**Background**
A consumer brand of home appliances wants a robot vacuum with mopping for its entry range. A contract manufacturer will build it and the brand will sell and service it. Buyers live in flats and small houses with hard floors and some rugs. They want daily sweeping, vacuuming and damp wiping, also under beds and sofas.

**Goals**
- Sweep along walls, vacuum and wipe in one pass.
- Clean under furniture with 90 mm of clearance, and drive between chair legs 380 mm apart without wedging.
- Run 2 hours on hard floor at its quiet setting, drawing 18 W on average.
- Travel at 0.25 m/s or more.
- Fan suction of at least 2,500 Pa.
- Hold at least 250 ml of dust and 150 ml of water. The owner empties and fills it without tools.
- Cross door bars and rug edges 5 mm high.
- Register furniture in its path at a push of 5 N or less, and stop at stairs.

**Constraints**
- 200,000 a year. Factory cost of 65 euros or less, without dock.
- At most 3 kg dry, so that anyone can carry it upstairs.
- The brand's battery platform is 14.4 V nominal. The owner must be able to replace the pack with a screwdriver.
- It must use the brand's existing dock: 19 V, 0.6 A, with an infrared beacon. Two sprung contacts stand 70 mm apart, 62 mm in from the face that the robot's front touches, within 3 mm each way. They work 10 to 16 mm above the floor.
- Indoor use at 5 to 40 °C, with dust, hair, grit and spilt water.
- Household vacuum cleaner safety to IEC 60335-2-2, and battery safety to IEC 62133-2.
- Wearing and washable items must come off by hand or with one screwdriver.

The designer's answer:

Directions: y forward from the wheel axle, x to the right, z up from the floor.

**What the brief asks of the drive**

1. **The hardest load is a 5 mm bar with a full tank.** I estimate 2.5 kg dry and 2.67 kg with water, or about 12.5 N on each drive wheel. A wheel of radius 34 mm meets a 5 mm edge 17.7 mm ahead of its axle, so it needs 12.5 × 0.0177 = 0.22 N m. I rate each wheel at 0.25 N m.

**Fitting everything under a bed**

2. **A round body on two wheels and a caster.** The wheels lie on the cross diameter, so the robot turns within its own outline and can't wedge a corner between chair legs. A square-fronted body reaches further into corners, but sweeps a wider circle when it turns. Mine is 334 mm long and 332 mm wide. The side brushes make it 344 mm across their soft tips.

3. **No scanner turret.** A turret of about 20 mm on a 77.5 mm body would exceed 90 mm, and costs more than any other sensor. A gyroscope, wheel encoders, infrared sensors and a bumper steer instead. The price is a less orderly path.

4. **The roller drive sets the height.** The 39 mm roller has its motor above it. When the head lifts over a bar, its gear case rises to about 72 mm, and the deck's underside is at 72.5.

5. **One bin slides out to the rear.** It holds dust chamber, filter, tank and pump. A bin lifted from above would need an outer lid, and that height is spent. The dust chamber is 136 × 70 × 38 mm less the filter basket, over 300 ml. The tank is about 3,600 mm² × 50 mm less fittings, about 170 ml to the brim and 160 to the filler's neck, above which air stays trapped.

**Keeping the nose down**

6. **A steel weight of 0.3 kg sits behind the caster.** I estimate the dry centre of mass at 15 mm ahead of the axle, a moment of 37.5 kg mm. Water takes off at most 0.17 × 136 = 23. The weight supplies 0.3 × 83.5 = 25, and without it the full robot would sit on its tail. The 3 kg limit leaves 0.5 kg for more.

**Wheels that follow the floor**

7. **Each gear case is its own swing arm.** It drops 24°, or 26 mm at the axle. A long tension spring pulls with 14 N at 29 mm above the pivot: 14 × 29 / 64 = 6.3 N at the wheel. That is less than the 12.5 N above, so with the mop on the body settles onto cloth, caster and skids, and the arm stays off its upper stop. I estimate 2 to 4 N on the cloth.

8. **Three spur stages, 58.7:1, from a brushed 365 motor.** At 80 rpm the 68 mm tyre runs at 0.28 m/s. The motor gives 0.25 / 58.7 / 0.8 = 5.3 mN m at 4,700 rpm, which is 2.6 W of its 5 W. A brushless motor would last longer, but the cost aim rules it out. At the 0.75 N m peak the last pinion carries 43 N on 6 mm of module 0.8, about 36 MPa with a form factor of 0.25. Moist PA6 yields at about 40 MPa, and at less when warm, so the bridge must cap the torque lower: 0.5 N m gives 24 MPa. The wheel's load puts 12.5 × 23 / 14.5 = 20 N, or 0.8 MPa, on the outer bronze bush.

**Picking up dirt**

9. **The roller head floats.** It trails on two arms and rides on skids, so its mouth keeps its height on rugs. A fixed head would hang on bars. The roller needs 0.07 N m at 700 rpm. Through 11.3:1 that is about 6 W of the 385 motor's 10 W.

10. **Side brushes of 67 mm radius.** They reach about 30 mm past the body at the front corners. At 75 mm the tips would pass 3 mm ahead of the axle line and the tyres would run over them. A 320 motor drives each through 39.6:1. At 0.03 N m and 150 rpm it gives about 0.6 W of 1.5 W.

11. **A bought brushless blower, 2,800 Pa.** It stands on rubber grommets in the left rear quarter, beside the bin's air port. Foam seals the bin's two air ports, its lid and its filter.

**Water that stays where it belongs**

12. **A pump, not wicks.** Wicks drip while the robot stands in its dock. The pump draws through a valve that opens at 3 kPa, and a full tank gives only 0.5 kPa. Three nozzles wet the cloth. Tub and cap are welded by ultrasound. The tub is clear, so the level shows.

**Touch, stairs and power**

13. **A floating bumper on two springs and two switches.** It trips after 1.5 of its 4 mm. The springs then give 2 × 0.144 N/mm × 9.4 mm = 2.7 N, and the switches 1 N. It can also swing about a peg at the nose, so a flank knock trips one switch.

14. **Four cliff sensors.** The front pair looks down 15 mm ahead of the trailing caster wheel, which leaves about 50 ms at full speed. After backing, the wheel points forward and leaves only 4 mm, so the robot must set off slowly.

15. **Four 18650 cells of 2.6 Ah.** 14.4 × 2.6 / 18 = 2.1 h. Cells of 2.0 Ah would give 1.6 h. The pack has a protection board, and the main board a 7 A fuse.

**Making 200,000 a year**

- Shells, ducts, bin and mop plate: injection-moulded ABS. Many pull straight. Slides are kept for vents, windows, air ports and cross holes.
- Roller guard: PC-ABS, moulded.
- Gears: 13 moulded wheels, acetal and nylon in turn, because unlike plastics wear less on each other. One first gear serves both wheels and the roller.
- Pinions: hobbed brass on the wheel and roller motors, moulded nylon on the side motors.
- Axles: turned free-cutting steel, with milled flats that drive the hubs.
- Tyres, buffer and roller blades: pressed rubber.
- Charge pads and leaf contacts: stamped and nickel plated.
- Nose weight: sawn bar.
- Gaskets, films and cloth: die-cut.
- Bought: motors, blower, pump, valve, battery, filter, switches, bushes, pins, bristles and screws.

**Leads and tubes**

- Leads plug in round the edges of the main board, and each kind of load has its own plug. Wheel leads have slack for the swing.
- Battery and pump leads lie in loops, so each comes out before it is unplugged.
- Two rivets on the bin meet leaf contacts under the shell, so the pump needs no plug when the bin slides out.
- Silicone tubes of 3 × 2 mm join tank, valve, pump and nozzles.

**Assembly**

1. Build wheel, side brush and roller drives as modules. Fit latch and dip tube, weld the bin, then add pump, filter and lid.
2. Fit charge pads, caster, weight, bump switches, cliff sensors and loudspeaker to the chassis.
3. Add side drives, roller head, throat frame and wheel modules.
4. Add blower, ducts and boards, and plug in the leads.
5. Slide in the bin and close the shell with six screws.
6. Add bumper, battery, roller, guard, side brushes and mop.

**Service**

- By hand: bin, filter, mop, cloth, roller guard, roller and caster.
- With a screwdriver: battery door, side brushes, pump hatch and, with the shell off, the tyres.

**Check against the brief**

- Sweep, vacuum and wipe in one pass: provided; cleaning result to be tested.
- Under 90 mm: met, 79 mm.
- 380 mm gap: met, 344 mm over the bristles.
- 2 h at 18 W: to be tested. I calculate 2.1 h from a new pack, a margin of only 4 %. An aged pack would miss it, so larger cells must be chosen or the draw cut. With every drive at its rating (45 W) it is 50 minutes.
- 0.25 m/s: met, 0.28.
- 2,500 Pa: met by the blower's rating, 2,800. Duct leakage is to be tested.
- 250 ml dust, 150 ml water: met, over 300 and about 160. Latch, lid and plug open without tools.
- 5 mm bars and rug edges: torque suffices, but the tyre needs a friction of 0.61 at the edge, the caster a push of 1.5 times its load, and the side brushes' ramped hubs, 4.8 mm up, touch the bar. To be tested; if it sticks, softer tyres or a larger caster are needed.
- 5 N contact: to be tested, above all on the flanks. Straight ahead I calculate 3.7 N without friction.
- Stairs: to be tested, at full speed and on dark floors. No sensor looks down at the rear, so the robot may only back over floor that it has just crossed.
- 3 kg: met on an estimate of 2.5 kg.
- 14.4 V, pack replaced with a screwdriver: met.
- Dock: contacts met. Each pad is 14 × 18 mm, centred 35 mm from the middle and 62 mm behind the front, at 12.6 mm height. The charger takes 19 V; finding the beacon is to be tested.
- Wearing and washable items: met for those listed under service. The tyres come out only with the shell off. Each arm turns on a 3 mm screw with a plain shank, at slightly more cost than a pin, because a pressed pin would hold arm and wheel in the housing. The right tyre takes 2 + 4 + 6 + 3 + 1 + 1 = 17 screws: battery door, bumper strip, shell, wheel housing, pivot and hub. The left takes 6 more, for hood, duct and blower, which stands over the housing's rear lugs. All, and the 2 mm screws of brushes and pump hatch, must be ordered with the same cross recess, for one screwdriver; the parts list doesn't say so yet. A tyre change on a sample must still prove it.
- Climate, IEC 60335-2-2 and IEC 62133-2: to be tested.
- 65 euros: not costed. The missing turret, brushed motors, shared gears and straight-pull moulds serve it. The parts list must be priced before release.
- 200,000 a year: the processes suit it; mould cavities and line times are still to be worked out.

Weak spots that stay open: with a full tank the centre of mass is only about 5 mm ahead of the axle, the brush tips pass close to the tyres, and the mop presses less as the tank empties. A sample with tank and dust bin full must show whether the nose weight has to grow, the tufts be shortened or the wheel springs changed.

design.py (build123d, millimetres) builds the pieces and their assembly, and ends with product, the parts list, where each made piece names the folder of its shop programs. Its other words: bodies: what moves as one, the first standing still; joins: how the copies of a body hold; joints: a tree, each at 0 in the pose drawn; stops: copies that meet at the end of a range; couples: gears, screws, belts and cables; followers: pushed along until they touch; rolls: how it runs on the floor; springs: their two ends; cables: drawn only; order: each copy with the way it comes from, and how far; show: about six seconds of the product at work; along: threaded on before the wire is fixed; bends: pressed aside as the other moves; limbs: a latch, tab or flap that bends as part of its piece; yearly: how many are made in a year; spec: the ratings, loads, sizes and flows of such a product; drives: what moves each axis. Part 1 of 4:

FILE: design.py
"""Slim robot vacuum with mop. +y is forward, +x is the robot's right, z = 0 is the floor."""
import functools
import math

from build123d import *


# ---------------------------------------------------------------- sizes
WALL = 2
DRAFT, TALL_DRAFT, SHUT_DRAFT = 1, 0.6, 3  # ribs and bosses, tall walls, steel that shuts on steel
SIDES = (1, -1)  # right, left
PILOT = {1.7: 1.35, 2: 1.6, 2.6: 2.05, 3: 2.4}  # holes for thread-forming screws
CLEAR = {2: 2.3, 2.6: 2.9, 3: 3.4}
BOSS = 5.6  # round a 2.6 screw

# Body
R_BODY, R_FRONT, R_PLATE, R_CHAMFER, FOOT_CHAMFER = 161.8, 157.3, 147.4, 158, 0.8
Z_FLOOR, Z_SKIRT, Z_LEDGE, Z_DECK, Z_TOP = 13, 30, 69, 74.5, 77.5
Z_INSIDE, Z_CEILING, Z_COVER = Z_FLOOR + WALL, Z_DECK - WALL, Z_TOP - 2.5
WING_ROOT, WING_RAKE, WING_DIP = (R_PLATE, 4), 19.5, 1.3
CREASE_END, CREASE_SLOPE = (75, -50), 40
DISC_Y, DISC_D, DISC_FACE_D, DISC_H, DISC_FILM = 39, 85, 76.5, 1.5, 0.5
DISC_PEG_R = 25
KEY_R0, KEY_R1, KEY_ANGLE, KEY_R, KEY_TOP, KEY_TRAVEL = 113.3, 126, 15.1, 120, 77.6, 0.25
KEY_PLAY, KEY_STROKE = 0.3, 0.7  # up to the cover, and down to the shell
SCOOP_Y, SCOOP_R, SCOOP_DEPTH, SCOOP_EDGE = 140, 780, 1.3, 128.4
VENT_FROM, VENT_TO, VENT_COLUMNS, VENT_ROWS = 7.9, 40, 19, 9
VENT_Z, VENT_RISE, VENT_SLOT = 30.6, 4.2, (2.7, 1.9)  # the vent on the right mirrors the left one
SHELL_POSTS, Z_POST = [(78, 113), (147, -4), (108, -106)], 56
CHASSIS_SPRUE = (0, 80)  # a low boss under the floor
COVER_SCREWS, Z_WELL = [(100, 96), (133, -66), (62, -135), (30, 12)], 71.7

# Bumper
R_BUMPER, R_RIM_IN, R_RIM_OUT, BUMPER_WALL = 166, 153.8, 161.4, 2.2
Z_BUMPER, Z_BUMPER_EDGE, Z_BUMPER_TOP, BUMPER_GAP, BUMPER_TRAVEL = 11, 75.5, 77.8, 8, 4
WINDOW_ANGLES, WINDOW_W, WINDOW_Z, WINDOW_FLANGE = (29.5, 90, 150.5), 60, (30, 54), 2
BUFFER_FROM, BUFFER_Z, BUFFER_OUT, BUFFER_CROWN = 11.5, (15.5, 22), 1.2, 2.5
STRIP_R, STRIP_Z = (151, 163.4), (10.7, 12.7)
STRIP_SCREW_R, STRIP_SCREW_ANGLES, Z_STRIP_BOSS = 161.3, (3.5, 56, 124, 176.5), 21
STRIKER, GUIDE_PEG, PEG_D, Z_PEG = (90, 119), (148, 12), 4, 22.5
NOSE_PEG_Y, NOSE_PEG_D, BUMPER_TURN = 153, 5, 0.8  # a knock on its flank swings the bumper about this peg
BUMPER_SPRING_X, BUMPER_SPRING_Y, BUMPER_SPRING_D = 40, (130, 157.1), 6

# Bin and tank, mop
BIN_HALF, BIN_FRONT, BIN_KNEE, BIN_FLARE, R_BIN = 70, -36, -96.5, 27.4, 161.4
Z_WELD, Z_BIN, Z_BAY, Z_RAIL = 43.5, 67.3, 68, 41
DUST_BACK, TANK_FRONT = -108, -125
CHANNEL_Y = (DUST_BACK - WALL + TANK_FRONT + WALL) / 2
INLET_HALF, INLET_Z = 48, 27
BAY_LEAD, BAY_LEAD_Y, RAIL_NOSE = 4, -88, 6  # the bay's corners and the rails' slots flare by so much, from here back
PORT_HALF, PORT_Z = 21, (56.4, 62.6)
Z_SHELF, FILTER, FILTER_Y, BASKET_WALL, Z_MESH, MESH = 55, (110, 48, 8), -76, 1.6, 50, 0.3
LID_AXIS, LID_BEAD, LID_PIN_X, LID_PIN_HOLE = (-40.7, 65.1), 2.2, 59.7, 1.94
Z_LID_STOP, LID_OPEN, BIN_OUT = 58, 222, 200  # the lid folds right over, and stops on the front wall far from its pins
Z_SEAL, SEAL_LEDGE, SEAL_FRONT, LID_FOAM = 63.8, 1.9, -43.4, (3.2, 2)  # the ledge that the lid's foam lies on; the foam's width and thickness
CATCH_HALF, CATCH_T, CATCH_Y, Z_CATCH, CATCH_LIP_Y, CATCH_BARB, CATCH_SWING, THUMB_HALF = 11, 1.1, -110.6, 53.6, -116.3, 0.7, 6, 7.2
TONGUE, ENERGY_DIRECTOR = (0.9, 1), (0.6, 0.4)  # the weld's step, and the ridge on it that the weld melts: width and height
LATCH_HALF, LATCH_Z, LATCH_TRAVEL, RECESS_HALF, Z_RECESS, RECESS_BLEND = 19, (47.3, 63), 3.5, 24, 25.5, 4
LATCH_POCKET_Y, LATCH_FLANGE_Y, LATCH_SPRING_Y, Z_LATCH_SHELF = -140.3, -157.7, -143.8, 62.8
FILL_AT, FILL_D = (-55, -137.5), 12
CONTACT_X, LEAF_Y, Z_LEAF, LEAD_SLIT = (40, 52), -98, 70.5, 46
NOZZLE_X, PUMP_X, PUMP, PUMP_OUTLETS, PUMP_INLET, TUBE_D = (-60, 0, 60), 30, (36, 12, 15), (-4, -10, 10), (3.5, 3.2), 3
SPIGOT_AT, Z_ALCOVE, DIP_X, VALVE = (54, -132.5), 35, 34, (5.5, 10.5)  # the tank's outlet, its dip tube, and the anti-drip valve
DIP_SOCKET, DIP_GRIP, Z_DIP = (6, 8, 1.6), 0.2, Z_INSIDE + 1  # the socket for the dip tube's end: diameter, height and slit; its squeeze; the tube's mouth
PUMP_COVER_T, PUMP_SCREW_X = 1.5, 72
R_MOP, MOP_HALF, MOP_RIM, MOP_CLIP_X = 163.8, 118, 9, 32
MOP_FRONT, CLOTH, MOP_SNAP_X, TAPE, TAPE_Y = -50, 2, 84, (220, 20, 0.8), -90
SKI_Y, SKI_BEND, SKI_CLOTH, SKI_TAPE = -69, (30, 10), 13.5, (TAPE[0], 10, TAPE[2])  # the plate's front rises as a ski, and the cloth runs up it
REAR_TAPE, REAR_TAPE_R, REAR_TAPE_ANGLE = (70, *SKI_TAPE[1:]), 152, 19  # two strips hold the cloth's rear edge when the robot backs

# Gears: module, teeth, profile shift
PINION, FIRST_WHEEL = (0.5, 12, 0.3), (0.5, 48, -0.3)
FIRST_PINION, SECOND_WHEEL = (0.6, 12, 0.3), (0.6, 48, -0.3)
SECOND_PINION, AXLE_WHEEL = (0.8, 12, 0.3), (0.8, 44, -0.3)
IDLER, ROLLER_WHEEL = (0.6, 40, -0.3), (0.6, 34, 0.3)
SIDE_PINION, SIDE_WHEEL = (0.5, 10, 0.3), (0.5, 66, -0.3)
SIDE_SECOND_PINION, BRUSH_WHEEL = (0.6, 10, 0.3), (0.6, 60, -0.3)
BACKLASH, ADDENDUM, GEAR_PIN, CASE_WALL, MOTOR_ROOM = 0.06, 0.9, 2, 1.8, 11.2
LEVEL_A, LEVEL_B, LEVEL_C = (2.5, 6), (6.5, 11), (11.5, 17.5)  # above the motor's face
SIDE_A, SIDE_B = (2.4, 5.2), (5.6, 9.6)
PINION_Z, PINION_W, PRESS, PIN_FLOOR, BUSH = 2.2, 4, 0.02, 1, (6, 10, 4)

# Motors: can diameter, can length, shaft, boss diameter, boss height, screw spacing, screw, rear shaft
WHEEL_MOTOR = (27.7, 32.6, 2.3, 10, 2, 16, 2.5, 9.4)
ROLLER_MOTOR = (27.7, 37.8, 2.3, 10, 2, 16, 2.5, 0)
SIDE_MOTOR = (24.4, 16, 2, 6, 1.2, 17, 2, 0)
MOTOR_SHAFT_L, MOTOR_TABS, PINION_BORE = 6.4, 9.1, WHEEL_MOTOR[2] - PRESS  # the motors are ordered with their shafts cut to this length

# Wheel module; points are (y, z)
TYRE_D, RIM_D, TYRE_W, TYRE_X, TREAD_LUGS = 68, 57, 14, 116, 20
TYRE_BEAD = (2.5, 0.9)  # width and height of the ridge that keeps the tyre on the rim
AXLE, PIVOT, WHEEL_MOTOR_AT, WHEEL_DROP = (0, TYRE_D / 2), (64, 37), (45, 48), 24
WHEEL_RISE = 1.3  # the arms stand off their upper stops while the mop is on, so that the mop bears weight
ARM_X, ARM_SPLIT, ARM_W = 94.5, 14, 20
ARM_LUGS, ARM_POST, ARM_HEEL, POST_R, HEEL_R = [(-24.8, 38.4), (10.2, 57), (60, 56.5)], (64, 66.2), (81, 37), 3.2, 3
AXLE_D, AXLE_Z, AXLE_SEAT, AXLE_FLAT, HUB_Z, Z_INNER_BUSH = 5.96, (2, 32.8), (6.3, 8.5, 17.5), 2.3, (3, 11.5), 3.5
WELL_X, WELL_Y, NOSE, Z_WELL_ROOF, Z_NOSE = (91.3, 134.2), (-39, 48.6), (117.6, 80.6), 72.3, 29.5
WELL_SCREWS, WELL_SPRUE = [(125, 53), (126, -43.5), (96, -43.5)], (122, 10)
PIVOT_SEAT, PIVOT_BOSS = 117.3, (6.8, 86.5)  # where the pivot screw's head bears; its boss's diameter and inner end
WHEEL_SPRING_X, WHEEL_SPRING_Y, WHEEL_SPRING_D = ARM_X + ARM_SPLIT - 1.5, (-28, ARM_POST[0] - POST_R), 6
ARM_PEG, DROP_SWITCH_X, Z_DROP_SEAT = (72.5, 64.5), 97, 68.1

# Lever switch 13 x 6 with long overtravel. Its lever stands at 38 degrees, switches at 30 and bottoms at 2.
SWITCH_T, SWITCH_HOLES, SWITCH_PEG, SWITCH_SCREW = 5.8, 6.5, 1.9, 1.7
LEVER_HINGE, LEVER_L, LEVER_LIFT, LEVER_SWING = (-5.4, 5.3), 10.8, 38, 36
LEVER_PRESSED = 7  # the lever's end over the holes with the wheel right down; it has switched 7 degrees of the arm earlier
STRIKER_FROM_HINGE = (6, 7.5)  # the bumper switches after 1.5 of its travel
BUMP_SWITCH_AT = (STRIKER[0] + STRIKER_FROM_HINGE[0] + LEVER_HINGE[0], STRIKER[1] - STRIKER_FROM_HINGE[1] - LEVER_HINGE[1])
Z_BUMP_SEAT = Z_INSIDE + 2.5

# Side brushes
BRUSH_AT, BRUSH_R, BRUSH_ARMS = (105, 77), 67, 3
BRUSH_ARM_R, BRUSH_Z, BRUSH_HUB_Z, BRUSH_SQUARE = 31, (7, 9.6), (4.8, 8), 4.6
BRUSH_KNEE_R, BRUSH_DIP = 21, 13  # from here the arms slope down, so that their tufts press on the floor
SIDE_HEADING, SIDE_SPLIT, SIDE_H = 170, 7.5, 12
SIDE_LUGS, SIDE_EARS = [(9, 23.3), (9, -23.3)], [(34, 19.5), (34, -19.5)]

# Roller module; points are (y, z)
ROLLER_AT, ROLLER_R, ROLLER_TURN, ROLLER_MOTOR_AT = (-4, 19), 19.5, 45, (8, 53.6)  # as it turns, the bristles reach 0.5 into the floor
CORE_D, CORE_BORE, CORE_HALF, ROW_HALF, ROW_VEE, ROW_T, ROW_ROOT = 19, 12, 68, 64.5, 2.5, 1.6, 7.2
END_FLANGE, ROLLER_SQUARE = (24, 3), 6
TUNNEL_R, TUNNEL_HALF, CAP_HALF, CAP_X, POCKET_X = 20.5, 72.7, 12.8, (-71.4, -78.4), -88
ROLLER_BOX_X, ROLLER_SPLIT, ROLLER_BOX_W = 75, 9.5, 14
ROLLER_LUGS, ROLLER_EARS = [(8, 35.5), (-26, 54)], [(-22.5, 21.5), (13.5, 24.5)]
HEAD_PIVOT, HEAD_DROP, HEAD_LIFT = (60, 30), 1, 4.25  # the roller's head trails on two arms, and rides on its skids
HEAD_ARM_X, Z_HEAD_ARM, HEAD_KNEE_Y, TRUNNION, TRUNNION_SCREW = (44, 50), 37, 33, (5, 55), (53.7, 65)  # a trunnion's diameter and outer end
ROLLER_OPENING, FLANGE_Y, Z_FLANGE = (-90.7, 89.8, -33.4, 21.8), (-31.6, 23.4), 15.7
THROAT_Y, THROAT_TOP, THROAT_HALF, THROAT_FOAM, R_THROAT, THROAT_GAP = -32, 39.5, 53, 5.5, 88, 0.4
WING_X, WING_Y, Z_BAY_NOTCH = 57, (-33.3, -31.5), (22.5, 51)  # the throat's frame stands on two wings in slots of the chassis
GUARD_Z, GUARD_Y, GUARD_RAMP, SKID_X, SKID_FLAT = (4, 6), (-33, 13, 21.3), 30, (69.5, 72.5), 8  # the guard's rear edge, its ramp's foot and its front edge
GUARD_SNAP_X, GUARD_SNAP_R, LIP_Y = 66, 23.9, ROLLER_AT[0] - 18.5
FRONT_SNAP, REAR_SNAP, MOP_SNAP = (6, 1, 0.5), (6, 1.6, 0.6), (10, 1.5, 0.7)  # width, thickness, barb

# Caster, battery, fan, boards
CASTER_Y, CASTER_TRAIL, CASTER_D, CASTER_W, CASTER_WELL, CASTER_ROOF, CASTER_TOWER = 122, 5.5, 22, 12, 42.4, 30, 37
CASTER_HUB_Z, Z_STEM_BARB = (24.2, 32), 44
STEM, STEM_GROOVE = (4, 22.5, 7, 1.5), (3.2, 19.1, 20.8)  # shank and length, head and height; the groove's diameter and its ends
WEIGHT, WEIGHT_Y, WEIGHT_SCREW_X, WEIGHT_THREAD = (76, 25, 20), 83.5, 25, 8  # it keeps the caster down when the tank is full
BATTERY, BATTERY_Y, BATTERY_POCKET, DOOR_SCREW_X = (70, 38, 38), 46, (39, 20, 54), 46
BATTERY_AT, PLUG_AT, PLUG, BATTERY_LEAD = (-3.4, BATTERY_Y, Z_FLOOR + 1.5), (38, -7, 8), (4.4, 10, 9), (34.8, 57)
BATTERY_SLOT, LEAD_GUIDE_Y, LEAD_GUIDE_GAP = (26, 38, 47.5, 60.5), 31, 3.6  # either plug of the battery's lead passes the slot
PAD_AT, PAD, PAD_T = (35, 108), (14, 18), 0.4
FAN_AT, FAN_R, FAN_Z, FAN_INLET, FAN_FEET_R, Z_FAN_SEAT = (-107, -70), 29.5, (30, 52.2), 28, 21, 20
FAN_OUTLET_X, FAN_OUTLET_Y, HOOD_X, HOOD_Y, HOOD_Z, HOOD_SCREW = -133.9, (-59, -40.5), -136.7, (-62, -19), (22, 68.5), (-140.5, -14.5)
DUCT_X, DUCT_Z, DUCT_EAR_T, DUCT_SCREWS, FOAM = -72.6, (54.2, 64.8), 1.8, [(-87, FAN_AT[1] + side * 28) for side in SIDES], 4
GROMMET_T, FAN_SHOULDER = 1.5, 4.2  # a grommet's groove and each of its flanges; a fan screw's shoulder
SPEAKER_AT = (112, -72)
MAIN_BOARD, MAIN_BOARD_AT, MAIN_BOARD_HOLES = (142, 56), (0, 97.5, 49), [(48, -23.5), (48, 15.5)]
KEY_BOARD, KEY_BOARD_AT, KEY_BOARD_HOLE = (88, 20), (0, 117, 66.4), (40, -5)
EYE_BOARD, EYE_R, EYE_ANGLES, EYE_Z, EYE_HOLE = (13, 29), 147, (26, 90, 154), 38, (2.5, 11.6)
EYE_PAIR, EYE_HOOD, EYE_HOOD_TAB = (1.5, 6.2), (-1.4, 10, 9.4, 8.8), 1.2  # the infrared pair; the hood's back, front, half width and height
CLIFF_BOARD, CLIFF_CUP, CLIFF_SCREW, Z_CLIFF = (-9, 16, 11), (16, 10), 12.5, 22
CLIFF_PAIR, CLIFF_PANE = (-2, 4), (5, 7, 0.5)  # emitter and receiver, and the window of each
CLIFF_AT = [(142, 28, 90), (56, 131.5, -23)]  # x, y, heading of the screw
ENCODER_R, ENCODER_TAB, ENCODER_Z, MAGNET_Z = 13, (17, 13), -35.3, -41.5
PCB, THIN_PCB = 1.6, 1

# Sockets, in their boards: x, y, heading of the row of pins; the paired ones as on the right
PAIRED_SOCKETS = {"wheel": (61, -24, 0), "drop": (67, -16, 90), "brush": (67, -8.5, 90), "bump": (67, -1, 90), "side cliff": (67, 7.5, 90),
                  "side eye": (67, 19, 90), "front cliff": (56, 24, 0)}
SINGLE_SOCKETS = {"pump": (40, -24, 0), "battery": (29, -23, 0), "roller": (18, -24, 0), "speaker": (9, -24, 0), "keys": (-4, -24, 0), "fan": (-30, -24, 0),
                  "charge": (31, 24, 0), "front eye": (16, 24, 0)}
KEY_SOCKET, EYE_SOCKET, CLIFF_SOCKET, ENCODER_SOCKET = (-4, -6, 180), (-3.8, 0, 270), (-6, 0, 270), (-13, 0, 90)


# ---------------------------------------------------------------- features that many pieces share
def lean(height, angle=TALL_DRAFT):
    return height * math.tan(math.radians(angle))


def polar(r, angle, centre=(0, 0)):
    return centre[0] + r * math.cos(math.radians(angle)), centre[1] + r * math.sin(math.radians(angle))


def heading(a, b):
    return math.degrees(math.atan2(b[1] - a[1], b[0] - a[0]))


def centred(size):
    return -size[0] / 2, size[0] / 2, -size[1] / 2, size[1] / 2


def both(points):
    """Each point on the right, then each on the left."""
    return [(side * x, y) for side in SIDES for x, y in points]


def pair(*solids):
    return [*solids, *(s.mirror(Plane.YZ) for s in solids)]


def drafted(outline, z0, z1, angle=DRAFT):
    """An outline, full size at z0, extruded to z1 with its sides leaning in."""
    with BuildPart() as feature:
        extrude(outline.moved(Location((0, 0, z0))), z1 - z0, dir=(0, 0, 1))
        if angle:
            draft([f for f in feature.faces() if abs(f.normal_at().Z) < 0.01], Plane((0, 0, z0), z_dir=(0, 0, z1 - z0)), angle)
    return feature.part


def shape(points):
    with BuildSketch() as outline:
        with BuildLine():
            Polyline(*points, close=True)
        make_face()
    return outline.sketch


def prism_x(points, x0, x1):
    """A side view of (y, z), extruded across the robot."""
    return Plane.YZ * drafted(shape(points), x0, x1, 0)


def block(x0, x1, y0, y1, z0, z1, r=0, angle=DRAFT):
    """A wall, rib or pocket with corner radius r."""
    with BuildSketch() as outline:
        with Locations(((x0 + x1) / 2, (y0 + y1) / 2)):
            Rectangle(abs(x1 - x0), abs(y1 - y0))
        if r:
            fillet(outline.vertices(), r)
    return drafted(outline.sketch, z0, z1, angle)


def box(x0, x1, y0, y1, z0, z1, r=0):
    return block(x0, x1, y0, y1, z0, z1, r, 0)


def block_x(y0, y1, z0, z1, x0, x1, r=0, angle=DRAFT):
    return Plane.YZ * block(y0, y1, z0, z1, x0, x1, r, angle)


def block_y(x0, x1, z0, z1, y0, y1, r=0, angle=DRAFT):
    return Plane.ZX * block(z0, z1, x0, x1, y0, y1, r, angle)


def cone(x, y, d, z0, z1, angle=DRAFT):
    """A boss or round pocket, d across at z0."""
    base, high = Plane((x, y, z0), x_dir=(1, 0, 0), z_dir=(0, 0, z1 - z0)), abs(z1 - z0)
    return Solid.make_cone(d / 2, d / 2 - lean(high, angle), high, base) if angle else Solid.make_cylinder(d / 2, high, base)


def rod(x, y, d, z0, z1):
    return cone(x, y, d, z0, z1, 0)


def pilot(x, y, screw, z0, z1):
    """The hole for a thread-forming screw that enters at z0."""
    return cone(x, y, PILOT[screw] + 0.06, z0, z1, TALL_DRAFT)


def seat(x, y, d, mouth, floor):
    """A press seat: a straight land at its floor, and a cone that leads in."""
    land = floor + math.copysign(3, mouth - floor)
    return [rod(x, y, d, land, floor), cone(x, y, d, land, mouth, -SHUT_DRAFT)]


def rod_x(y, z, d, x0, x1):
    return Plane.YZ * rod(y, z, d, x0, x1)


def turned(profile, start=0, sweep=360):
    """A profile of (r, z) revolved about z."""
    with BuildPart() as feature:
        revolve(Plane.XZ * shape(profile), Axis.Z, sweep)
    return feature.part.rotate(Axis.Z, start)


def link(a, b, d, z0, z1):
    """A flat tab with round ends at a and b."""
    with BuildSketch() as outline:
        with Locations(((a[0] + b[0]) / 2, (a[1] + b[1]) / 2)):
            SlotCenterToCenter(math.dist(a, b), d, rotation=heading(a, b))
    return drafted(outline.sketch, z0, z1, 0)


def round_z(solid, angles):
    return [solid.rotate(Axis.Z, a) for a in angles]


def mirrored(make):
    with BuildPart() as left:
        add(make().mirror(Plane.YZ))
    return left.part


# ---------------------------------------------------------------- top cover, disc and keys
def behind_wings(shift):
    """All that lies behind the raked front edges of the two wings."""
    edge = [(x, WING_ROOT[1] + shift - lean(x - WING_ROOT[0], WING_RAKE)) for x in (135, 185)]
    return shape([*edge, (185, -185), (-185, -185), *((-x, y) for x, y in edge[::-1])])


def key_outline(grow):
    """The arc that the two keys fill."""
    with BuildSketch() as outline:
        Circle(KEY_R1 + grow)
        Circle(KEY_R0 - grow, mode=Mode.SUBTRACT)
        apex = (0, -grow / math.sin(math.radians(KEY_ANGLE)))
        add(shape([apex, polar(200, 90 - KEY_ANGLE, apex), polar(200, 90 + KEY_ANGLE, apex)]), mode=Mode.INTERSECT)
        fillet(outline.vertices().group_by(Axis.Y)[0], 4 + grow)
    return outline.sketch


def wing_dip():
    """What the right wing lies below the top; its inner face is the crease."""
    across = polar(math.sin(math.radians(CREASE_SLOPE)), heading(CREASE_END, WING_ROOT) - 90)
    with BuildPart() as dip:
        add(box(CREASE_END[0] - 8, 170, CREASE_END[1] - 4, 10, Z_TOP - 3, Z_TOP + 1))
        split(bisect_by=Plane((*CREASE_END, Z_TOP), z_dir=(0, WING_DIP, WING_ROOT[1] - CREASE_END[1])), keep=Keep.TOP)
        split(bisect_by=Plane((*CREASE_END, Z_TOP), z_dir=(*across, math.cos(math.radians(CREASE_SLOPE)))), keep=Keep.TOP)
    return dip.part


def key_scoop():
    with BuildPart() as scoop:
        add(turned([(0, Z_TOP - 1.4), (KEY_R1, Z_TOP - 1.4), (SCOOP_EDGE, Z_TOP), (SCOOP_EDGE + 0.6, Z_TOP + 0.35), (0, Z_TOP + 0.35)]))
        with Locations((0, SCOOP_Y, Z_TOP - SCOOP_DEPTH + SCOOP_R)):
            Sphere(SCOOP_R, rotation=(0, 0, 90), mode=Mode.INTERSECT)
    return scoop.part


def disc_pegs():
    return [polar(DISC_PEG_R, a, (0, DISC_Y)) for a in (90, 210, 330)]


def make_top_cover():
    edge = R_BODY - lean(Z_DECK - Z_FLOOR)
    with BuildPart() as cover:
        add(turned([(0, Z_DECK), (edge, Z_DECK), (edge, Z_DECK + 0.5), (R_CHAMFER, Z_TOP), (0, Z_TOP)], 90))
        add(drafted(behind_wings(-0.3), Z_DECK, Z_TOP), mode=Mode.INTERSECT)
        add(turned([(0, Z_DECK), (R_PLATE, Z_DECK), (R_PLATE - 0.1, Z_TOP), (0, Z_TOP)], -90))
        add([*pair(wing_dip()), key_scoop()], mode=Mode.SUBTRACT)
        add(rod(0, 0, 2 * (R_PLATE - 3), Z_DECK, Z_COVER), mode=Mode.SUBTRACT)  # it stands on its rim
        add(turned([(0, Z_DECK), (edge - 4, Z_DECK), (edge - 4, Z_COVER), (0, Z_COVER)], 200, 140), mode=Mode.SUBTRACT)
        add([cone(x, y, 4.5, Z_COVER, Z_WELL) for x, y in both(COVER_SCREWS)])
        add([rod(x, y, PILOT[2], Z_WELL, Z_TOP - 1.1) for x, y in both(COVER_SCREWS)], mode=Mode.SUBTRACT)
        add([drafted(key_outline(0), Z_DECK, Z_TOP + 1, 0), *(rod(x, y, 3.3, Z_DECK, Z_TOP) for x, y in disc_pegs())], mode=Mode.SUBTRACT)
    return cover.part


def make_disc_ring():
    with BuildPart() as ring:
        add(cone(0, DISC_Y, DISC_D, Z_TOP, Z_TOP + DISC_H, 5))
        fillet(ring.edges().group_by(Axis.Z)[-1], 0.4)
        add(rod(0, DISC_Y, DISC_FACE_D + 0.3, Z_TOP + DISC_H - DISC_FILM, Z_TOP + DISC_H), mode=Mode.SUBTRACT)
        add([cone(x, y, 3, Z_TOP, Z_TOP - 2) for x, y in disc_pegs()])
    return ring.part


def make_disc_face():
    with BuildPart() as face:
        with BuildSketch():
            Circle(DISC_FACE_D / 2)
        extrude(amount=DISC_FILM)
    return face.part


KEY_SWITCH = polar(KEY_R, 90 - KEY_ANGLE / 2)
Z_KEY_FOOT, Z_KEY_STEM = Z_COVER - KEY_PLAY - 1.2, KEY_BOARD_AT[2] + PCB + 5


def make_home_key():
    with BuildPart() as key:
        add(drafted(key_outline(-0.25), Z_KEY_FOOT, KEY_TOP))
        chamfer(key.edges().group_by(Axis.Z)[-1], 0.5)
        add(drafted(key_outline(1.3), Z_KEY_FOOT, Z_COVER - KEY_PLAY, 0))  # flange under the cover
        add(box(0.2, 50, 100, 140, Z_KEY_FOOT, KEY_TOP), mode=Mode.INTERSECT)
        draft(key.faces().sort_by(Axis.X)[0], Plane.XY.offset(Z_KEY_FOOT), DRAFT)
        add(rod(0, KEY_R, 2.2, Z_KEY_FOOT, KEY_TOP), mode=Mode.SUBTRACT)  # the status light shines through here
        add(drafted(key_outline(-1.7), Z_KEY_FOOT, KEY_TOP - 1.3, 0) & (box(1.5, 50, 100, 140, 70, 80) - rod(0, KEY_R, 4.6, 70, 80)), mode=Mode.SUBTRACT)
        add([Pos(KEY_SWITCH) * rib for rib in round_z(block(-1.7, 1.7, -0.55, 0.55, KEY_TOP - 1.3, Z_KEY_STEM), (0, 90))])  # presses the switch
    return key.part


def make_power_key():
    return mirrored(make_home_key)


# ---------------------------------------------------------------- upper shell
def foot_chamfer(r, z):
    return turned([(r - FOOT_CHAMFER - 1, z - 1), (r + 1, z - 1), (r + 1, z + FOOT_CHAMFER + 1)], -90)


def hull(inset):
    """The outside of the shell, or what lies a wall's thickness inside it."""
    top = Z_DECK - inset
    with BuildPart() as body:
        add(cone(0, 0, 2 * (R_BODY - inset), Z_FLOOR, top, TALL_DRAFT))
        add(drafted(behind_wings(0.3 - 1.06 * inset), Z_FLOOR, top, TALL_DRAFT), mode=Mode.INTERSECT)
        add(cone(0, 0, 2 * (R_FRONT - inset), Z_FLOOR, Z_LEDGE - inset, TALL_DRAFT))
        add(cone(0, 0, 2 * (R_PLATE - 0.3 - inset), Z_LEDGE - inset, top))
    return body.part


def bin_outline(grow, lead=0):
    """The bin in plan: a box that flares to the rear wall, and on past it. The bay's corners have a lead-in."""
    half, knee = BIN_HALF + grow, BIN_KNEE + lean(grow, 45 - BIN_FLARE / 2)
    corner = [(half, knee + 2 * lead), (half + lead, knee - lean(lead, BIN_FLARE))] if lead else [(half, knee)]
    right = [(half, BIN_FRONT + grow), *corner, (135, knee - lean(135 - half, BIN_FLARE)), (135, -190)]
    return shape([*right, *((-x, y) for x, y in right[::-1])])


def rail_lead_in(z, way):
    """The ramp in the edge of the bay's wall that leads a rail into its slot."""
    far, half = z + way * BAY_LEAD, BIN_HALF + 2 * BAY_LEAD
    ramp = [(BAY_LEAD_Y + 2, z - way), (BAY_LEAD_Y - 2 * BAY_LEAD, far), (DUST_BACK, far), (DUST_BACK, z - way)]
    return prism_x(ramp, -half, half) & block(-half, half, -120, -80, z - way, far + way)


def shell_openings():
    """The bin's bay, the front below the skirt, and a notch before each obstacle sensor."""
    with BuildPart() as front:
        add(block(-190, 190, 3, 190, Z_FLOOR - 1, Z_SKIRT, angle=SHUT_DRAFT))
        add(pair(block(BUMPER_SPRING_X - 3, BUMPER_SPRING_X + 3, 140, 200, Z_SKIRT, Z_INSIDE + BUMPER_SPRING_D + 0.5, angle=SHUT_DRAFT)), mode=Mode.SUBTRACT)
    eye = block(150, 200, -12, 12, Z_SKIRT - 1, WINDOW_Z[1], angle=SHUT_DRAFT)
    return [drafted(bin_outline(0.9, BAY_LEAD), Z_FLOOR - 1, Z_BAY, TALL_DRAFT), front.part, *round_z(eye, EYE_ANGLES)]


def vent_slots():
    """The slots of the right vent, in staggered rows; all run along x, as their slide does."""
    step, (width, high), slots = (VENT_TO - VENT_FROM) / (VENT_COLUMNS - 1), VENT_SLOT, []
    for row in range(VENT_ROWS):
        for angle in (-VENT_FROM - step * (k + row % 2 / 2) for k in range(VENT_COLUMNS - row % 2)):
            (x, y), wide = polar(R_BODY - 0.4, angle), width * math.cos(math.radians(angle))
            slots.append(Solid.make_box(6, wide, high, Plane((x - 4.4, y - wide / 2, VENT_Z + row * VENT_RISE - high / 2))))
    return slots


def key_board_holes():
    return both([(KEY_BOARD_HOLE[0], KEY_BOARD_AT[1] + KEY_BOARD_HOLE[1])])


def make_upper_shell():
    with BuildPart() as bay:  # hangs from the deck and guides the bin
        add(drafted(bin_outline(2.6, BAY_LEAD), Z_CEILING + 0.1, Z_WELD + 0.4, TALL_DRAFT))
        add([drafted(bin_outline(0.9, BAY_LEAD), Z_FLOOR - 1, Z_DECK, TALL_DRAFT), rail_lead_in(Z_WELD + 0.4, 1)], mode=Mode.SUBTRACT)
        add(hull(1), mode=Mode.INTERSECT)
        add([block(-58, 58, -40, -30, Z_RAIL, Z_BAY_NOTCH[1]), block(LEAD_SLIT - 2.6, LEAD_SLIT + 2.6, -40, -30, Z_RAIL, Z_LEAF + 0.5)], mode=Mode.SUBTRACT)
        add(block(-80, -60, FAN_AT[1] - PORT_HALF - 5, FAN_AT[1] + PORT_HALF + 5, Z_RAIL, PORT_Z[1] + 5), mode=Mode.SUBTRACT)
    with BuildPart() as shell:
        add(hull(0))
        add(hull(WALL), mode=Mode.SUBTRACT)
        add(bay.part)
        add([*shell_openings(), foot_chamfer(R_BODY, Z_FLOOR)], mode=Mode.SUBTRACT)
        # under the deck
        add(pair(block(24.3, 25.7, -158, BIN_FRONT + 1, Z_CEILING, Z_BAY)))
        add([block(-BIN_HALF - 1, BIN_HALF + 1, y - 0.7, y + 0.7, Z_CEILING, Z_LEAF) for y in (-58, -80)])
        add(block(-10, 10, -160, LATCH_FLANGE_Y - 0.05, Z_CEILING, Z_BAY, angle=TALL_DRAFT))  # the latch catches here
        add([block(x - 2.4, x + 2.4, LEAF_Y - 2.6, LEAF_Y + 7, Z_CEILING, Z_LEAF) for x in CONTACT_X])
        add([rod(x, LEAF_Y + LEAF_PEG, 1.6, Z_LEAF, Z_LEAF - 1) for x in CONTACT_X])
        add([cone(x, y, 6.8, Z_CEILING, Z_POST) for x, y in both(SHELL_POSTS)])
        add([cone(x, y, 4.8, Z_CEILING, KEY_BOARD_AT[2] + PCB) for x, y in key_board_holes()])
        add([cone(x, y, 8.6, Z_CEILING, Z_WELL - 1.8) for x, y in both(COVER_SCREWS)])
        add([cone(x, y, 5.2, Z_DECK, Z_WELL) for x, y in both(COVER_SCREWS)], mode=Mode.SUBTRACT)
        add([rod(x, y, CLEAR[2], Z_BAY, Z_WELL) for x, y in both(COVER_SCREWS)], mode=Mode.SUBTRACT)
        add([pilot(x, y, 3, Z_POST, Z_CEILING - 1) for x, y in both(SHELL_POSTS)], mode=Mode.SUBTRACT)
        add([rod(x, y, PILOT[2], Z_BAY, Z_DECK) for x, y in [*key_board_holes(), *((x, LEAF_Y) for x in CONTACT_X)]], mode=Mode.SUBTRACT)
        add(drafted(key_outline(3.8), Z_CEILING, Z_KEY_FOOT - KEY_STROKE - 1.4, 0))  # this ledge takes a hard push on a key
        add([drafted(key_outline(2.2), Z_KEY_FOOT - KEY_STROKE, Z_DECK, 0), drafted(key_outline(-1), Z_BAY, Z_DECK, 0)], mode=Mode.SUBTRACT)
        add(pair(*vent_slots()), mode=Mode.SUBTRACT)
    return shell.part


# ---------------------------------------------------------------- bumper
def bumper_r(z):
    return R_BUMPER - lean(z - Z_BUMPER)


def bumper_solid(inset):
    """The disc that the bumper is cut from, with a chamfered top edge."""
    edge, top = Z_BUMPER_EDGE - 0.6 * inset, Z_BUMPER_TOP - inset
    with BuildPart() as body:
        add(turned([(0, Z_BUMPER), (R_BUMPER - inset, Z_BUMPER), (bumper_r(edge) - inset, edge), (R_RIM_OUT - 0.3 * inset, top), (0, top)], -90))
    return body.part


def bumper_ends(shift):
    return drafted(behind_wings(BUMPER_GAP + 0.3 + shift), Z_BUMPER_TOP + 3, Z_BUMPER - 1, TALL_DRAFT)


def window_outline(wider, higher):
    """A pane's outline, drawn through the wall at +x."""
    return block_x(-WINDOW_W / 2 - wider, WINDOW_W / 2 + wider, WINDOW_Z[0] - higher, WINDOW_Z[1] + higher, 150, 200, 2.6, 0)


def window_openings(far):
    """The openings in the wall: right, left and front. Those at the sides run along x, as their slides do."""
    turn, half = WINDOW_ANGLES[0], math.degrees(math.asin(WINDOW_W / 2 / R_BUMPER))
    y0, y1 = polar(R_BUMPER - 2.6, turn - half - 0.2)[1], polar(R_BUMPER, turn + half)[1]
    return [*pair(block_x(y0, y1, *WINDOW_Z, 110, far, 2, 0)), block_y(-WINDOW_W / 2, WINDOW_W / 2, *WINDOW_Z, 150, far, 2, 0)]


def strip_screws():
    return [polar(STRIP_SCREW_R, a) for a in STRIP_SCREW_ANGLES]


def lifter_rooms():
    """Over each screw boss, up to the foot of the rim, the mould draws its steel out to the rear."""
    rooms = [block_y(x - 3.2, x + 3.2, Z_STRIP_BOSS, Z_LEDGE + 0.2, y + 4.5, y - 22, angle=-TALL_DRAFT) for x, y in strip_screws()[:2]]
    return pair(*(room & bumper_solid(BUMPER_WALL) for room in rooms))


def make_bumper():
    under, foot = Z_BUMPER_TOP - BUMPER_WALL, Z_LEDGE + 0.2
    with BuildPart() as ribs:  # inside
        add(round_z(block(R_RIM_IN + 0.5, 170, -0.8, 0.8, under + 1, Z_LEDGE + 1), (22, 44, 68, 90, 112, 136, 158)))
        add(pair(block(BUMPER_SPRING_X - 1.4, BUMPER_SPRING_X + 1.4, BUMPER_SPRING_Y[1] - 0.6, 170, under, STRIP_Z[1] + 0.3, angle=TALL_DRAFT)))
        add([cone(x, y, BOSS + 0.6, under + 1, foot) for x, y in strip_screws()[1:3]])
        add(bumper_solid(1), mode=Mode.INTERSECT)
    with BuildPart() as lip:  # turns down inside the rim, and closes its ends
        add(turned([(R_RIM_IN - 1, foot), (R_BUMPER - 1.6, foot), (R_BUMPER - 1.6, Z_BUMPER_EDGE), (R_RIM_IN - 1, under + 1)], -10, 200))
        add(drafted(behind_wings(BUMPER_GAP + BOSS + 0.3), under + 2, Z_LEDGE), mode=Mode.INTERSECT)
        add(turned([(R_RIM_IN - 1, foot), (R_RIM_IN + 1.3, foot), (R_RIM_IN + 1.5, under + 1), (R_RIM_IN - 1, under + 1)], -10, 200))
    with BuildPart() as bumper:
        add(bumper_solid(0))
        add(bumper_solid(BUMPER_WALL), mode=Mode.SUBTRACT)
        add([ribs.part, lip.part])
        add([bumper_ends(0), cone(0, 0, 2 * R_RIM_IN, Z_BUMPER_TOP, Z_LEDGE).rotate(Axis.Z, -90)], mode=Mode.SUBTRACT)
        add([cone(x, y, BOSS + 0.3, Z_STRIP_BOSS + 1, STRIP_Z[1]) for x, y in strip_screws()])
        add(lifter_rooms(), mode=Mode.SUBTRACT)
        add([rod(x, y, PILOT[2.6], STRIP_Z[1], Z_STRIP_BOSS - 1.5) for x, y in strip_screws()], mode=Mode.SUBTRACT)
        add([*window_openings(200), foot_chamfer(R_BUMPER, Z_BUMPER)], mode=Mode.SUBTRACT)
        corners = bumper.edges().filter_by(lambda e: e.center().Y < 14 and abs(e.center().X) < R_RIM_IN and abs(e.tangent_at().Z) > 0.9)
        fillet(corners, 2.5)
    return bumper.part


def wall_band(outer, inner, z0, z1):
    """A band of the bumper's cone; outer and inner are measured in from its outside."""
    return turned([(bumper_r(z0) - inner, z0), (bumper_r(z0) - outer, z0), (bumper_r(z1) - outer, z1), (bumper_r(z1) - inner, z1)], -30, 60)


def make_window():
    with BuildPart() as pane:
        add(wall_band(0.2, BUMPER_WALL + 0.05, 20, 64) & window_outline(-0.2, -0.2))
        add(wall_band(BUMPER_WALL + 0.05, BUMPER_WALL + 1.15, 20, 64) & window_outline(3.4, WINDOW_FLANGE))  # flange
    return pane.part


def make_buffer_strip():
    (low, high), out = BUFFER_Z, R_BUMPER + BUFFER_OUT
    with BuildPart() as strip:
        add(Pos(0, BUFFER_CROWN) * turned([(150, low), (out, low), (out - 0.1, high - 2.5), (out - 1, high), (150, high)]))
        add(turned([(bumper_r(low) + 0.03, low), (180, low), (180, high), (bumper_r(high) + 0.03, high)], BUFFER_FROM, 180 - 2 * BUFFER_FROM), mode=Mode.INTERSECT)
    return strip.part


def make_bumper_strip():
    low, high = STRIP_Z
    with BuildPart() as strip:
        add(turned([(STRIP_R[0], low), (STRIP_R[1], low), (STRIP_R[1], high), (STRIP_R[0], high)], 2.2, 175.6))
        add([link(p, polar(156, heading((0, 0), p)), 8, low, high) for p in both([STRIKER, GUIDE_PEG])])
        add([cone(x, y, PEG_D + 0.1, high, Z_PEG, TALL_DRAFT) for x, y in both([STRIKER, GUIDE_PEG])])
        add(box(-42, 42, NOSE_PEG_Y - 7, NOSE_PEG_Y, low, high))  # a web behind the nose peg's slot
        add(link((0, NOSE_PEG_Y - 0.5), (0, NOSE_PEG_Y + BUMPER_TRAVEL + 0.5), NOSE_PEG_D + 0.4, low, high), mode=Mode.SUBTRACT)
        add([link(p, polar(170, heading((0, 0), p)), CLEAR[2.6], low, high) for p in strip_screws()], mode=Mode.SUBTRACT)
    return strip.part


# ---------------------------------------------------------------- chassis and what is fixed to its floor
def cliff_places():
    return [Location((side * x, y, 0), (0, 0, a if side > 0 else 180 - a)) for side in SIDES for x, y, a in CLIFF_AT]


def cliff_screws():
    return [tuple((place * Pos(CLIFF_SCREW, 0)).position)[:2] for place in cliff_places()]


def eye_screws():
    return [tuple((Rot(0, 0, a) * Pos(EYE_R + EYE_HOLE[0], side * EYE_HOLE[1])).position)[:2] for a in EYE_ANGLES for side in SIDES]


def board_screws():
    return both([(x, MAIN_BOARD_AT[1] + y) for x, y in MAIN_BOARD_HOLES])


def side_frame(side):
    """A side brush's gear case: origin on the brush's axis at the motor's face, z downward."""
    return Plane((side * BRUSH_AT[0], BRUSH_AT[1], Z_INSIDE + SIDE_H), x_dir=(*polar(1, 90 + side * (SIDE_HEADING - 90)), 0), z_dir=(0, 0, -1)).location


def side_screws():
    return [tuple((side_frame(side) * Pos(ear)).position)[:2] for side in SIDES for ear in SIDE_EARS]


def fan_feet():
    return [polar(FAN_FEET_R, a, FAN_AT) for a in (0, 120, 240)]


def switch_holes(x, y):
    """The holes of a switch on the right: the inner one goes on a peg, the outer one takes a screw."""
    return (x - SWITCH_HOLES / 2, y), (x + SWITCH_HOLES / 2, y)


def battery_pocket(grow):
    half_x, half_y, top = BATTERY_POCKET
    return block(-half_x - grow, half_x + grow, BATTERY_Y - half_y - grow, BATTERY_Y + half_y + grow, Z_FLOOR, top + grow, 2 + grow, TALL_DRAFT)


def peg_window(at, sway, spare):
    """The opening in the floor in which a peg of the bumper floats."""
    (x, y), r = at, PEG_D / 2 + 0.05
    return box(x - r - sway, x + r + sway, y - BUMPER_TRAVEL - r - spare, y + r + spare, Z_FLOOR, Z_INSIDE, 1)


def stem_socket():
    """The square hole for the caster's stem, and the lead-in of the two barbs above it."""
    half, barb = STEM[0] / 2 + 0.1, STEM_GROOVE[0] / 2 + 0.05
    side = [(half, CASTER_TOWER), (half, Z_STEM_BARB - 0.7), (barb, Z_STEM_BARB)]
    upper = (Plane.XZ * drafted(shape([*side, *((-x, z) for x, z in side[::-1])]), -half, half, 0)) & block(-5, 5, -half, half, CASTER_TOWER, Z_STEM_BARB, angle=SHUT_DRAFT)
    return Pos(0, CASTER_Y) * (upper + box(-half, half, -half, half, CASTER_HUB_Z[1], CASTER_TOWER))


def stem_fingers():
    """They snap into the stem's groove; a pull takes the caster out for cleaning."""
    barb, top = STEM_GROOVE[0] / 2 + 0.05, Z_STEM_BARB + 0.8
    side = [(barb, CASTER_TOWER), (3.45, CASTER_TOWER), (3.2, top), (barb + 0.5, top), (barb, top - 0.5)]
    return pair(Pos(0, CASTER_Y) * ((Plane.XZ * drafted(shape(side), -2, 2, 0)) & block(0, 5, -1.6, 1.6, CASTER_TOWER, top)))


Z_TRUNNION_TOP = HEAD_PIVOT[1] + TRUNNION[0] / 2 + 0.2


def trunnion_post():
    """A trunnion of the roller's head lies in its fork, under the washer of a screw."""
    (y, z), x, half = HEAD_PIVOT, HEAD_ARM_X[1], TRUNNION[0] / 2 + 0.1
    with BuildPart() as post:
        add([block(x, x + 3, y - 6, TRUNNION_SCREW[1], Z_INSIDE, Z_TRUNNION_TOP, angle=TALL_DRAFT), cone(*TRUNNION_SCREW, BOSS + 0.4, Z_INSIDE, Z_TRUNNION_TOP, TALL_DRAFT)])
        add([rod_x(y, z, 2 * half, x - 1, x + 10), block(x - 1, x + 10, y - half, y + half, z, z + 5, angle=-DRAFT), pilot(*TRUNNION_SCREW, 2.6, Z_TRUNNION_TOP, Z_TRUNNION_TOP - 9)], mode=Mode.SUBTRACT)
    return post.part

def wing_slot():
    """With the bay's front wall it holds a wing of the throat's frame."""
    x, y = WING_X + 0.2, WING_Y[1] + 0.05
    return block(THROAT_HALF + 1, x + 1.8, -34.5, y + WALL, Z_FLOOR, Z_RAIL, angle=TALL_DRAFT) - block(40, x, -40, y, Z_INSIDE, Z_RAIL, angle=-TALL_DRAFT)


def weight_screws():
    return both([(WEIGHT_SCREW_X, WEIGHT_Y)])


def weight_seat(grow):
    return box(-WEIGHT[0] / 2 - grow, WEIGHT[0] / 2 + grow, WEIGHT_Y - WEIGHT[1] / 2 - grow, WEIGHT_Y + WEIGHT[1] / 2 + grow, Z_INSIDE, Z_INSIDE + 2.5)


def lead_guides():
    """Forks on the battery's pocket, which keep three leads off the roller's head."""
    foot, half = BATTERY_POCKET[2] + WALL, LEAD_GUIDE_GAP / 2
    return [block(x + side * half, x + side * (half + 1.5), LEAD_GUIDE_Y - 3, LEAD_GUIDE_Y + 3, foot, foot + 10)
            for x in (SINGLE_SOCKETS[name][0] for name in ("fan", "speaker", "roller")) for side in SIDES]


def make_chassis():
    inner, spring_top = R_FRONT - WALL, Z_INSIDE + BUMPER_SPRING_D + 2
    with BuildPart() as rim:
        add(cone(0, 0, 2 * R_FRONT, Z_FLOOR, Z_SKIRT - 0.3, TALL_DRAFT) & block(-170, 170, 3.3, 170, Z_FLOOR, Z_SKIRT, angle=SHUT_DRAFT + 0.5))
        add(cone(0, 0, 2 * (inner - 0.2), Z_SKIRT, Z_FLOOR - 1, TALL_DRAFT), mode=Mode.SUBTRACT)
        add((cone(0, 0, 2 * (R_BODY - 2.4), Z_FLOOR, 19) - cone(0, 0, 2 * (R_BODY - 4.3), 19, Z_FLOOR - 1)) & block(-170, 170, -170, -5, Z_FLOOR, 19))
    with BuildPart() as chassis:
        add([rod(0, 0, 2 * (inner - 0.3), Z_FLOOR, Z_INSIDE), rod(0, 0, 2 * (inner + 1), Z_FLOOR, Z_INSIDE) & box(-170, 170, 4, 170, 0, 20),
             rod(0, 0, 2 * (R_BODY - 3.4), Z_FLOOR, Z_INSIDE) & box(-170, 170, -170, -5.5, 0, 20)])
        add(rim.part)
        # the bin's bay; its walls carry the bin's rails
        add(drafted(bin_outline(2.6, BAY_LEAD), Z_FLOOR, Z_RAIL, TALL_DRAFT) & cone(0, 0, 2 * (R_BODY - 2.5), Z_FLOOR, Z_RAIL))
        add(Pos(0, 0.35) * drafted(bin_outline(0.25, BAY_LEAD), Z_RAIL, Z_FLOOR - 1, TALL_DRAFT), mode=Mode.SUBTRACT)
        add([block(-THROAT_HALF - 1, THROAT_HALF + 1, -40, -30, Z_RAIL, Z_BAY_NOTCH[0]), rail_lead_in(Z_RAIL, -1)], mode=Mode.SUBTRACT)
        # battery pocket, caster well and the fan's seats
        add([battery_pocket(WALL), cone(0, CASTER_Y, CASTER_WELL + 2 * WALL, Z_FLOOR, CASTER_ROOF + WALL),
             cone(0, CASTER_Y, 12.4, CASTER_ROOF, CASTER_HUB_Z[1] + WALL), cone(0, CASTER_Y, 8.6, CASTER_ROOF, CASTER_TOWER), *stem_fingers()])
        add([cone(x, y, 14.6, Z_FLOOR, Z_FAN_SEAT) for x, y in fan_feet()])
        add(pair(block(EYE_HOLE[1] - 1, EYE_HOLE[1] + 1, CASTER_Y + 16, EYE_R + EYE_HOLE[0], Z_FLOOR, CASTER_ROOF + WALL)))  # webs to the front sensor's posts
        add([battery_pocket(0), cone(0, CASTER_Y, CASTER_WELL, Z_FLOOR, CASTER_ROOF), *(cone(x, y, 11, Z_FLOOR, Z_FAN_SEAT - GROMMET_T) for x, y in fan_feet())], mode=Mode.SUBTRACT)
        add([block(BATTERY_AT[0] + BATTERY[0] / 2 + 0.2, BATTERY_POCKET[0] + 1, y - 0.8, y + 0.8, BATTERY_POCKET[2], 20, angle=TALL_DRAFT) for y in (BATTERY_Y - 16, BATTERY_Y + 16)])
        add([rod(0, CASTER_Y, 8.6, CASTER_ROOF, CASTER_HUB_Z[1]), stem_socket(), box(*BATTERY_SLOT, BATTERY_POCKET[2], BATTERY_POCKET[2] + WALL, 1),
             *(rod(x, y, 6, Z_FLOOR, Z_FAN_SEAT) for x, y in fan_feet())], mode=Mode.SUBTRACT)
        add([*lead_guides(), weight_seat(1.8) - weight_seat(0.3), *pair(trunnion_post())])
        # hollow posts for the shell, the boards and the inlet duct
        posts = [(p, MAIN_BOARD_AT[2], 2.6) for p in board_screws()] + [(p, EYE_Z, 2) for p in eye_screws()] + [(p, DUCT_Z[0], 2.6) for p in DUCT_SCREWS]
        add(Pos(DUCT_SCREWS[1]) * Rot(0, 0, BIN_FLARE) * block(-3.15, 3.15, -5.2, 0, Z_INSIDE, Z_RAIL - 1, angle=TALL_DRAFT))  # a web to the bay's wall
        add([*(cone(x, y, 10.6, Z_FLOOR, Z_POST + 2, TALL_DRAFT) for x, y in both(SHELL_POSTS)), *(cone(x, y, d + 3.8, Z_FLOOR, z, TALL_DRAFT) for (x, y), z, d in posts)])
        add([*(cone(x, y, 7.4, Z_FLOOR, Z_POST - WALL, TALL_DRAFT) for x, y in both(SHELL_POSTS)), *(cone(x, y, d + 0.9, Z_FLOOR, z - 9, TALL_DRAFT) for (x, y), z, d in posts),
             *(cone(x, y, 7.2, Z_POST + 2, Z_POST, 10) for x, y in both(SHELL_POSTS)), *(pilot(x, y, d, z, z - 7.5) for (x, y), z, d in posts)], mode=Mode.SUBTRACT)
        add([rod(x, y, CLEAR[3], Z_POST - WALL, Z_POST) for x, y in both(SHELL_POSTS)], mode=Mode.SUBTRACT)
        add(pair(block(16.2, 17.8, CASTER_Y - 12, CASTER_Y - 4, CASTER_ROOF + WALL, MAIN_BOARD_AT[2])))  # these ribs bear the push on the board's front sockets
        # bosses
        bosses = [*((p, 21) for p in both([(DOOR_SCREW_X, BATTERY_Y)])), *((p, Z_INSIDE + SIDE_H - SIDE_SPLIT) for p in side_screws()),
                  *((p, Z_CLIFF - 1.4) for p in cliff_screws()), (HOOD_SCREW, HOOD_Z[0])]
        add([cone(x, y, BOSS, Z_INSIDE, z) for (x, y), z in bosses])
        add([rod(x, y, PILOT[2.6], Z_FLOOR, z) for (x, y), z in bosses], mode=Mode.SUBTRACT)
        peg, screw = switch_holes(*BUMP_SWITCH_AT)
        add(pair(cone(*peg, 3.6, Z_INSIDE, Z_BUMP_SEAT), cone(*screw, 4.4, Z_INSIDE, Z_BUMP_SEAT), rod(*peg, SWITCH_PEG, Z_BUMP_SEAT, Z_BUMP_SEAT + 3)))
        add(pair(rod(*screw, PILOT[SWITCH_SCREW], Z_FLOOR, Z_BUMP_SEAT)), mode=Mode.SUBTRACT)
        # seats of the bumper's springs and of the loudspeaker
        add(pair(block(BUMPER_SPRING_X - 4.8, BUMPER_SPRING_X + 4.8, BUMPER_SPRING_Y[0] - 1.8, 147, Z_INSIDE, spring_top)))
        add(pair(block(BUMPER_SPRING_X - 3.6, BUMPER_SPRING_X + 3.6, BUMPER_SPRING_Y[0] - 0.23, 170, Z_SKIRT + 1, Z_INSIDE)), mode=Mode.SUBTRACT)
        add(rod(*SPEAKER_AT, 31.4, Z_INSIDE, Z_INSIDE + 3))
        add([rod(*SPEAKER_AT, 28.3, Z_INSIDE + 1, Z_INSIDE + 3), rod(*SPEAKER_AT, 24, Z_INSIDE, Z_INSIDE + 1)], mode=Mode.SUBTRACT)
        add([rod(*polar(r, a, SPEAKER_AT), 3, Z_FLOOR, Z_INSIDE) for r, n in ((0, 1), (4.8, 6), (9.8, 15)) for a in range(0, 360, 360 // n)], mode=Mode.SUBTRACT)
        # openings in the floor
        add([box(*ROLLER_OPENING, Z_FLOOR, Z_INSIDE), *pair(box(WELL_X[0] + WALL, WELL_X[1] - WALL, WELL_Y[0] + WALL, WELL_Y[1] - WALL, Z_FLOOR, Z_INSIDE, 1)),
             *(place * box(-CLIFF_CUP[0] / 2 - 0.1, CLIFF_CUP[0] / 2 + 0.1, -CLIFF_CUP[1] / 2 - 0.1, CLIFF_CUP[1] / 2 + 0.1, Z_FLOOR, Z_INSIDE, 2) for place in cliff_places()),
             *(rod(x, y, 11, Z_FLOOR, Z_INSIDE) for x, y in both([BRUSH_AT])), *(rod(x, y, CLEAR[2.6], Z_FLOOR, Z_INSIDE) for x, y in both(WELL_SCREWS)),
             *(box(x - PAD[0] / 2 - 0.2, x + PAD[0] / 2 + 0.2, y + k * (PAD[1] / 2 - PAD_T - 0.3), y + k * (PAD[1] / 2 + 0.5), Z_FLOOR, Z_INSIDE) for x, y in both([PAD_AT]) for k in SIDES),
             *(rod(x, y, CLEAR[3], Z_FLOOR, Z_INSIDE) for x, y in weight_screws())], mode=Mode.SUBTRACT)
        add([*pair(wing_slot()), cone(*CHASSIS_SPRUE, 6.6, Z_FLOOR, STRIP_Z[0])])
        # the bumper floats: its strikers stop it fore and aft, its end pegs sideways, and its screw bosses have room in the rim
        add([rod(0, NOSE_PEG_Y, NOSE_PEG_D, Z_FLOOR, STRIP_Z[0]), *pair(block(inner - 2.1, inner + 0.5, 4, 18, Z_INSIDE, Z_SKIRT - 0.3))])
        add(pair(peg_window(STRIKER, 0.8, 0), peg_window(GUIDE_PEG, lean(NOSE_PEG_Y - GUIDE_PEG[1], BUMPER_TURN), 1.2)), mode=Mode.SUBTRACT)
        add([*(block(x - 4, x + 4, y - BUMPER_TRAVEL - 4, 170, Z_SKIRT + 1, Z_FLOOR - 1, 3) for x, y in strip_screws()[1:3]),
             *pair(block(inner - 0.3, 170, 0, 15.5, Z_SKIRT + 1, Z_FLOOR - 1))], mode=Mode.SUBTRACT)
    return chassis.part


def make_nose_weight():
    with BuildPart() as weight:
        add(box(*centred(WEIGHT), 0, WEIGHT[2]))
        add([rod(side * WEIGHT_SCREW_X, 0, d, 0, deep) for side in SIDES for d, deep in ((3, WEIGHT_THREAD), (2.5, WEIGHT_THREAD + 2))], mode=Mode.SUBTRACT)
    return weight.part


def make_battery_door():
    half_x, half_y, _ = BATTERY_POCKET
    with BuildPart() as door:
        add(box(-half_x - 2, half_x + 2, -half_y - 2, half_y + 2, -WALL, 0, 3))
        add(link((-DOOR_SCREW_X, 0), (DOOR_SCREW_X, 0), 9, -WALL, 0))
        add(box(-half_x + 0.4, half_x - 0.4, -half_y + 0.4, half_y - 0.4, 0, 1.5, 2) - box(-half_x + 1.8, half_x - 1.8, -half_y + 1.8, half_y - 1.8, 0, 1.5, 1))
        add([box(x - 0.7, x + 0.7, -half_y + 1, half_y - 1, 0, 1.5) for x in (-24, 0, 24)])
        with Locations((-DOOR_SCREW_X, 0), (DOOR_SCREW_X, 0)):
            Cylinder(CLEAR[2.6] / 2, 10, mode=Mode.SUBTRACT)
    return door.part


def make_battery_pad():
    with BuildPart() as pad:
        with BuildSketch():
            RectangleRounded(44, 28, 2)
        extrude(amount=2)
    return pad.part


def strip_profile(thickness, steps):
    """Side view of a bent strip whose underside starts at the origin; steps are lengths and (angle, inner radius)."""
    with BuildSketch() as side:
        with BuildLine():
            for up in (0, thickness):
                at, way = (0, up), 0
                for step in steps:
                    if isinstance(step, tuple):
                        angle, inner = step
                        r = inner + (thickness - up if angle > 0 else up)
                        at, way = tuple(JernArc(at, polar(1, way), r, angle) @ 1)[:2], way + angle
                    else:
                        at = tuple(Line(at, polar(step, way, at)) @ 1)[:2]
                end = (end, at) if up else at
            Line((0, 0), (0, thickness))
            Line(*end)
        make_face()
    return side.sketch


PAD_BEND, PAD_TAB = (90, 0.3), 2.5
PAD_FLAT, PAD_LEG = PAD[1] - 2 * (PAD_T + PAD_BEND[1]), WALL - 2 * PAD_BEND[1]


def pad_strip(steps):
    with BuildPart() as pad:
        extrude(Plane.XZ * strip_profile(PAD_T, [PAD_FLAT / 2, *steps]), PAD[0] / 2, both=True)
        mirror(about=Plane.YZ)
    return pad.part


def make_charge_pad():
    """Its two tabs pass through the floor and are folded over."""
    return pad_strip([PAD_BEND, PAD_LEG, PAD_BEND, PAD_TAB])


LEAF_T, LEAF_W, LEAF_ROOT, LEAF_PEG, LEAF_STEPS = 0.25, 4.6, 7, 4.5, [10, (-11, 1), 15, (36, 1), 4.5]
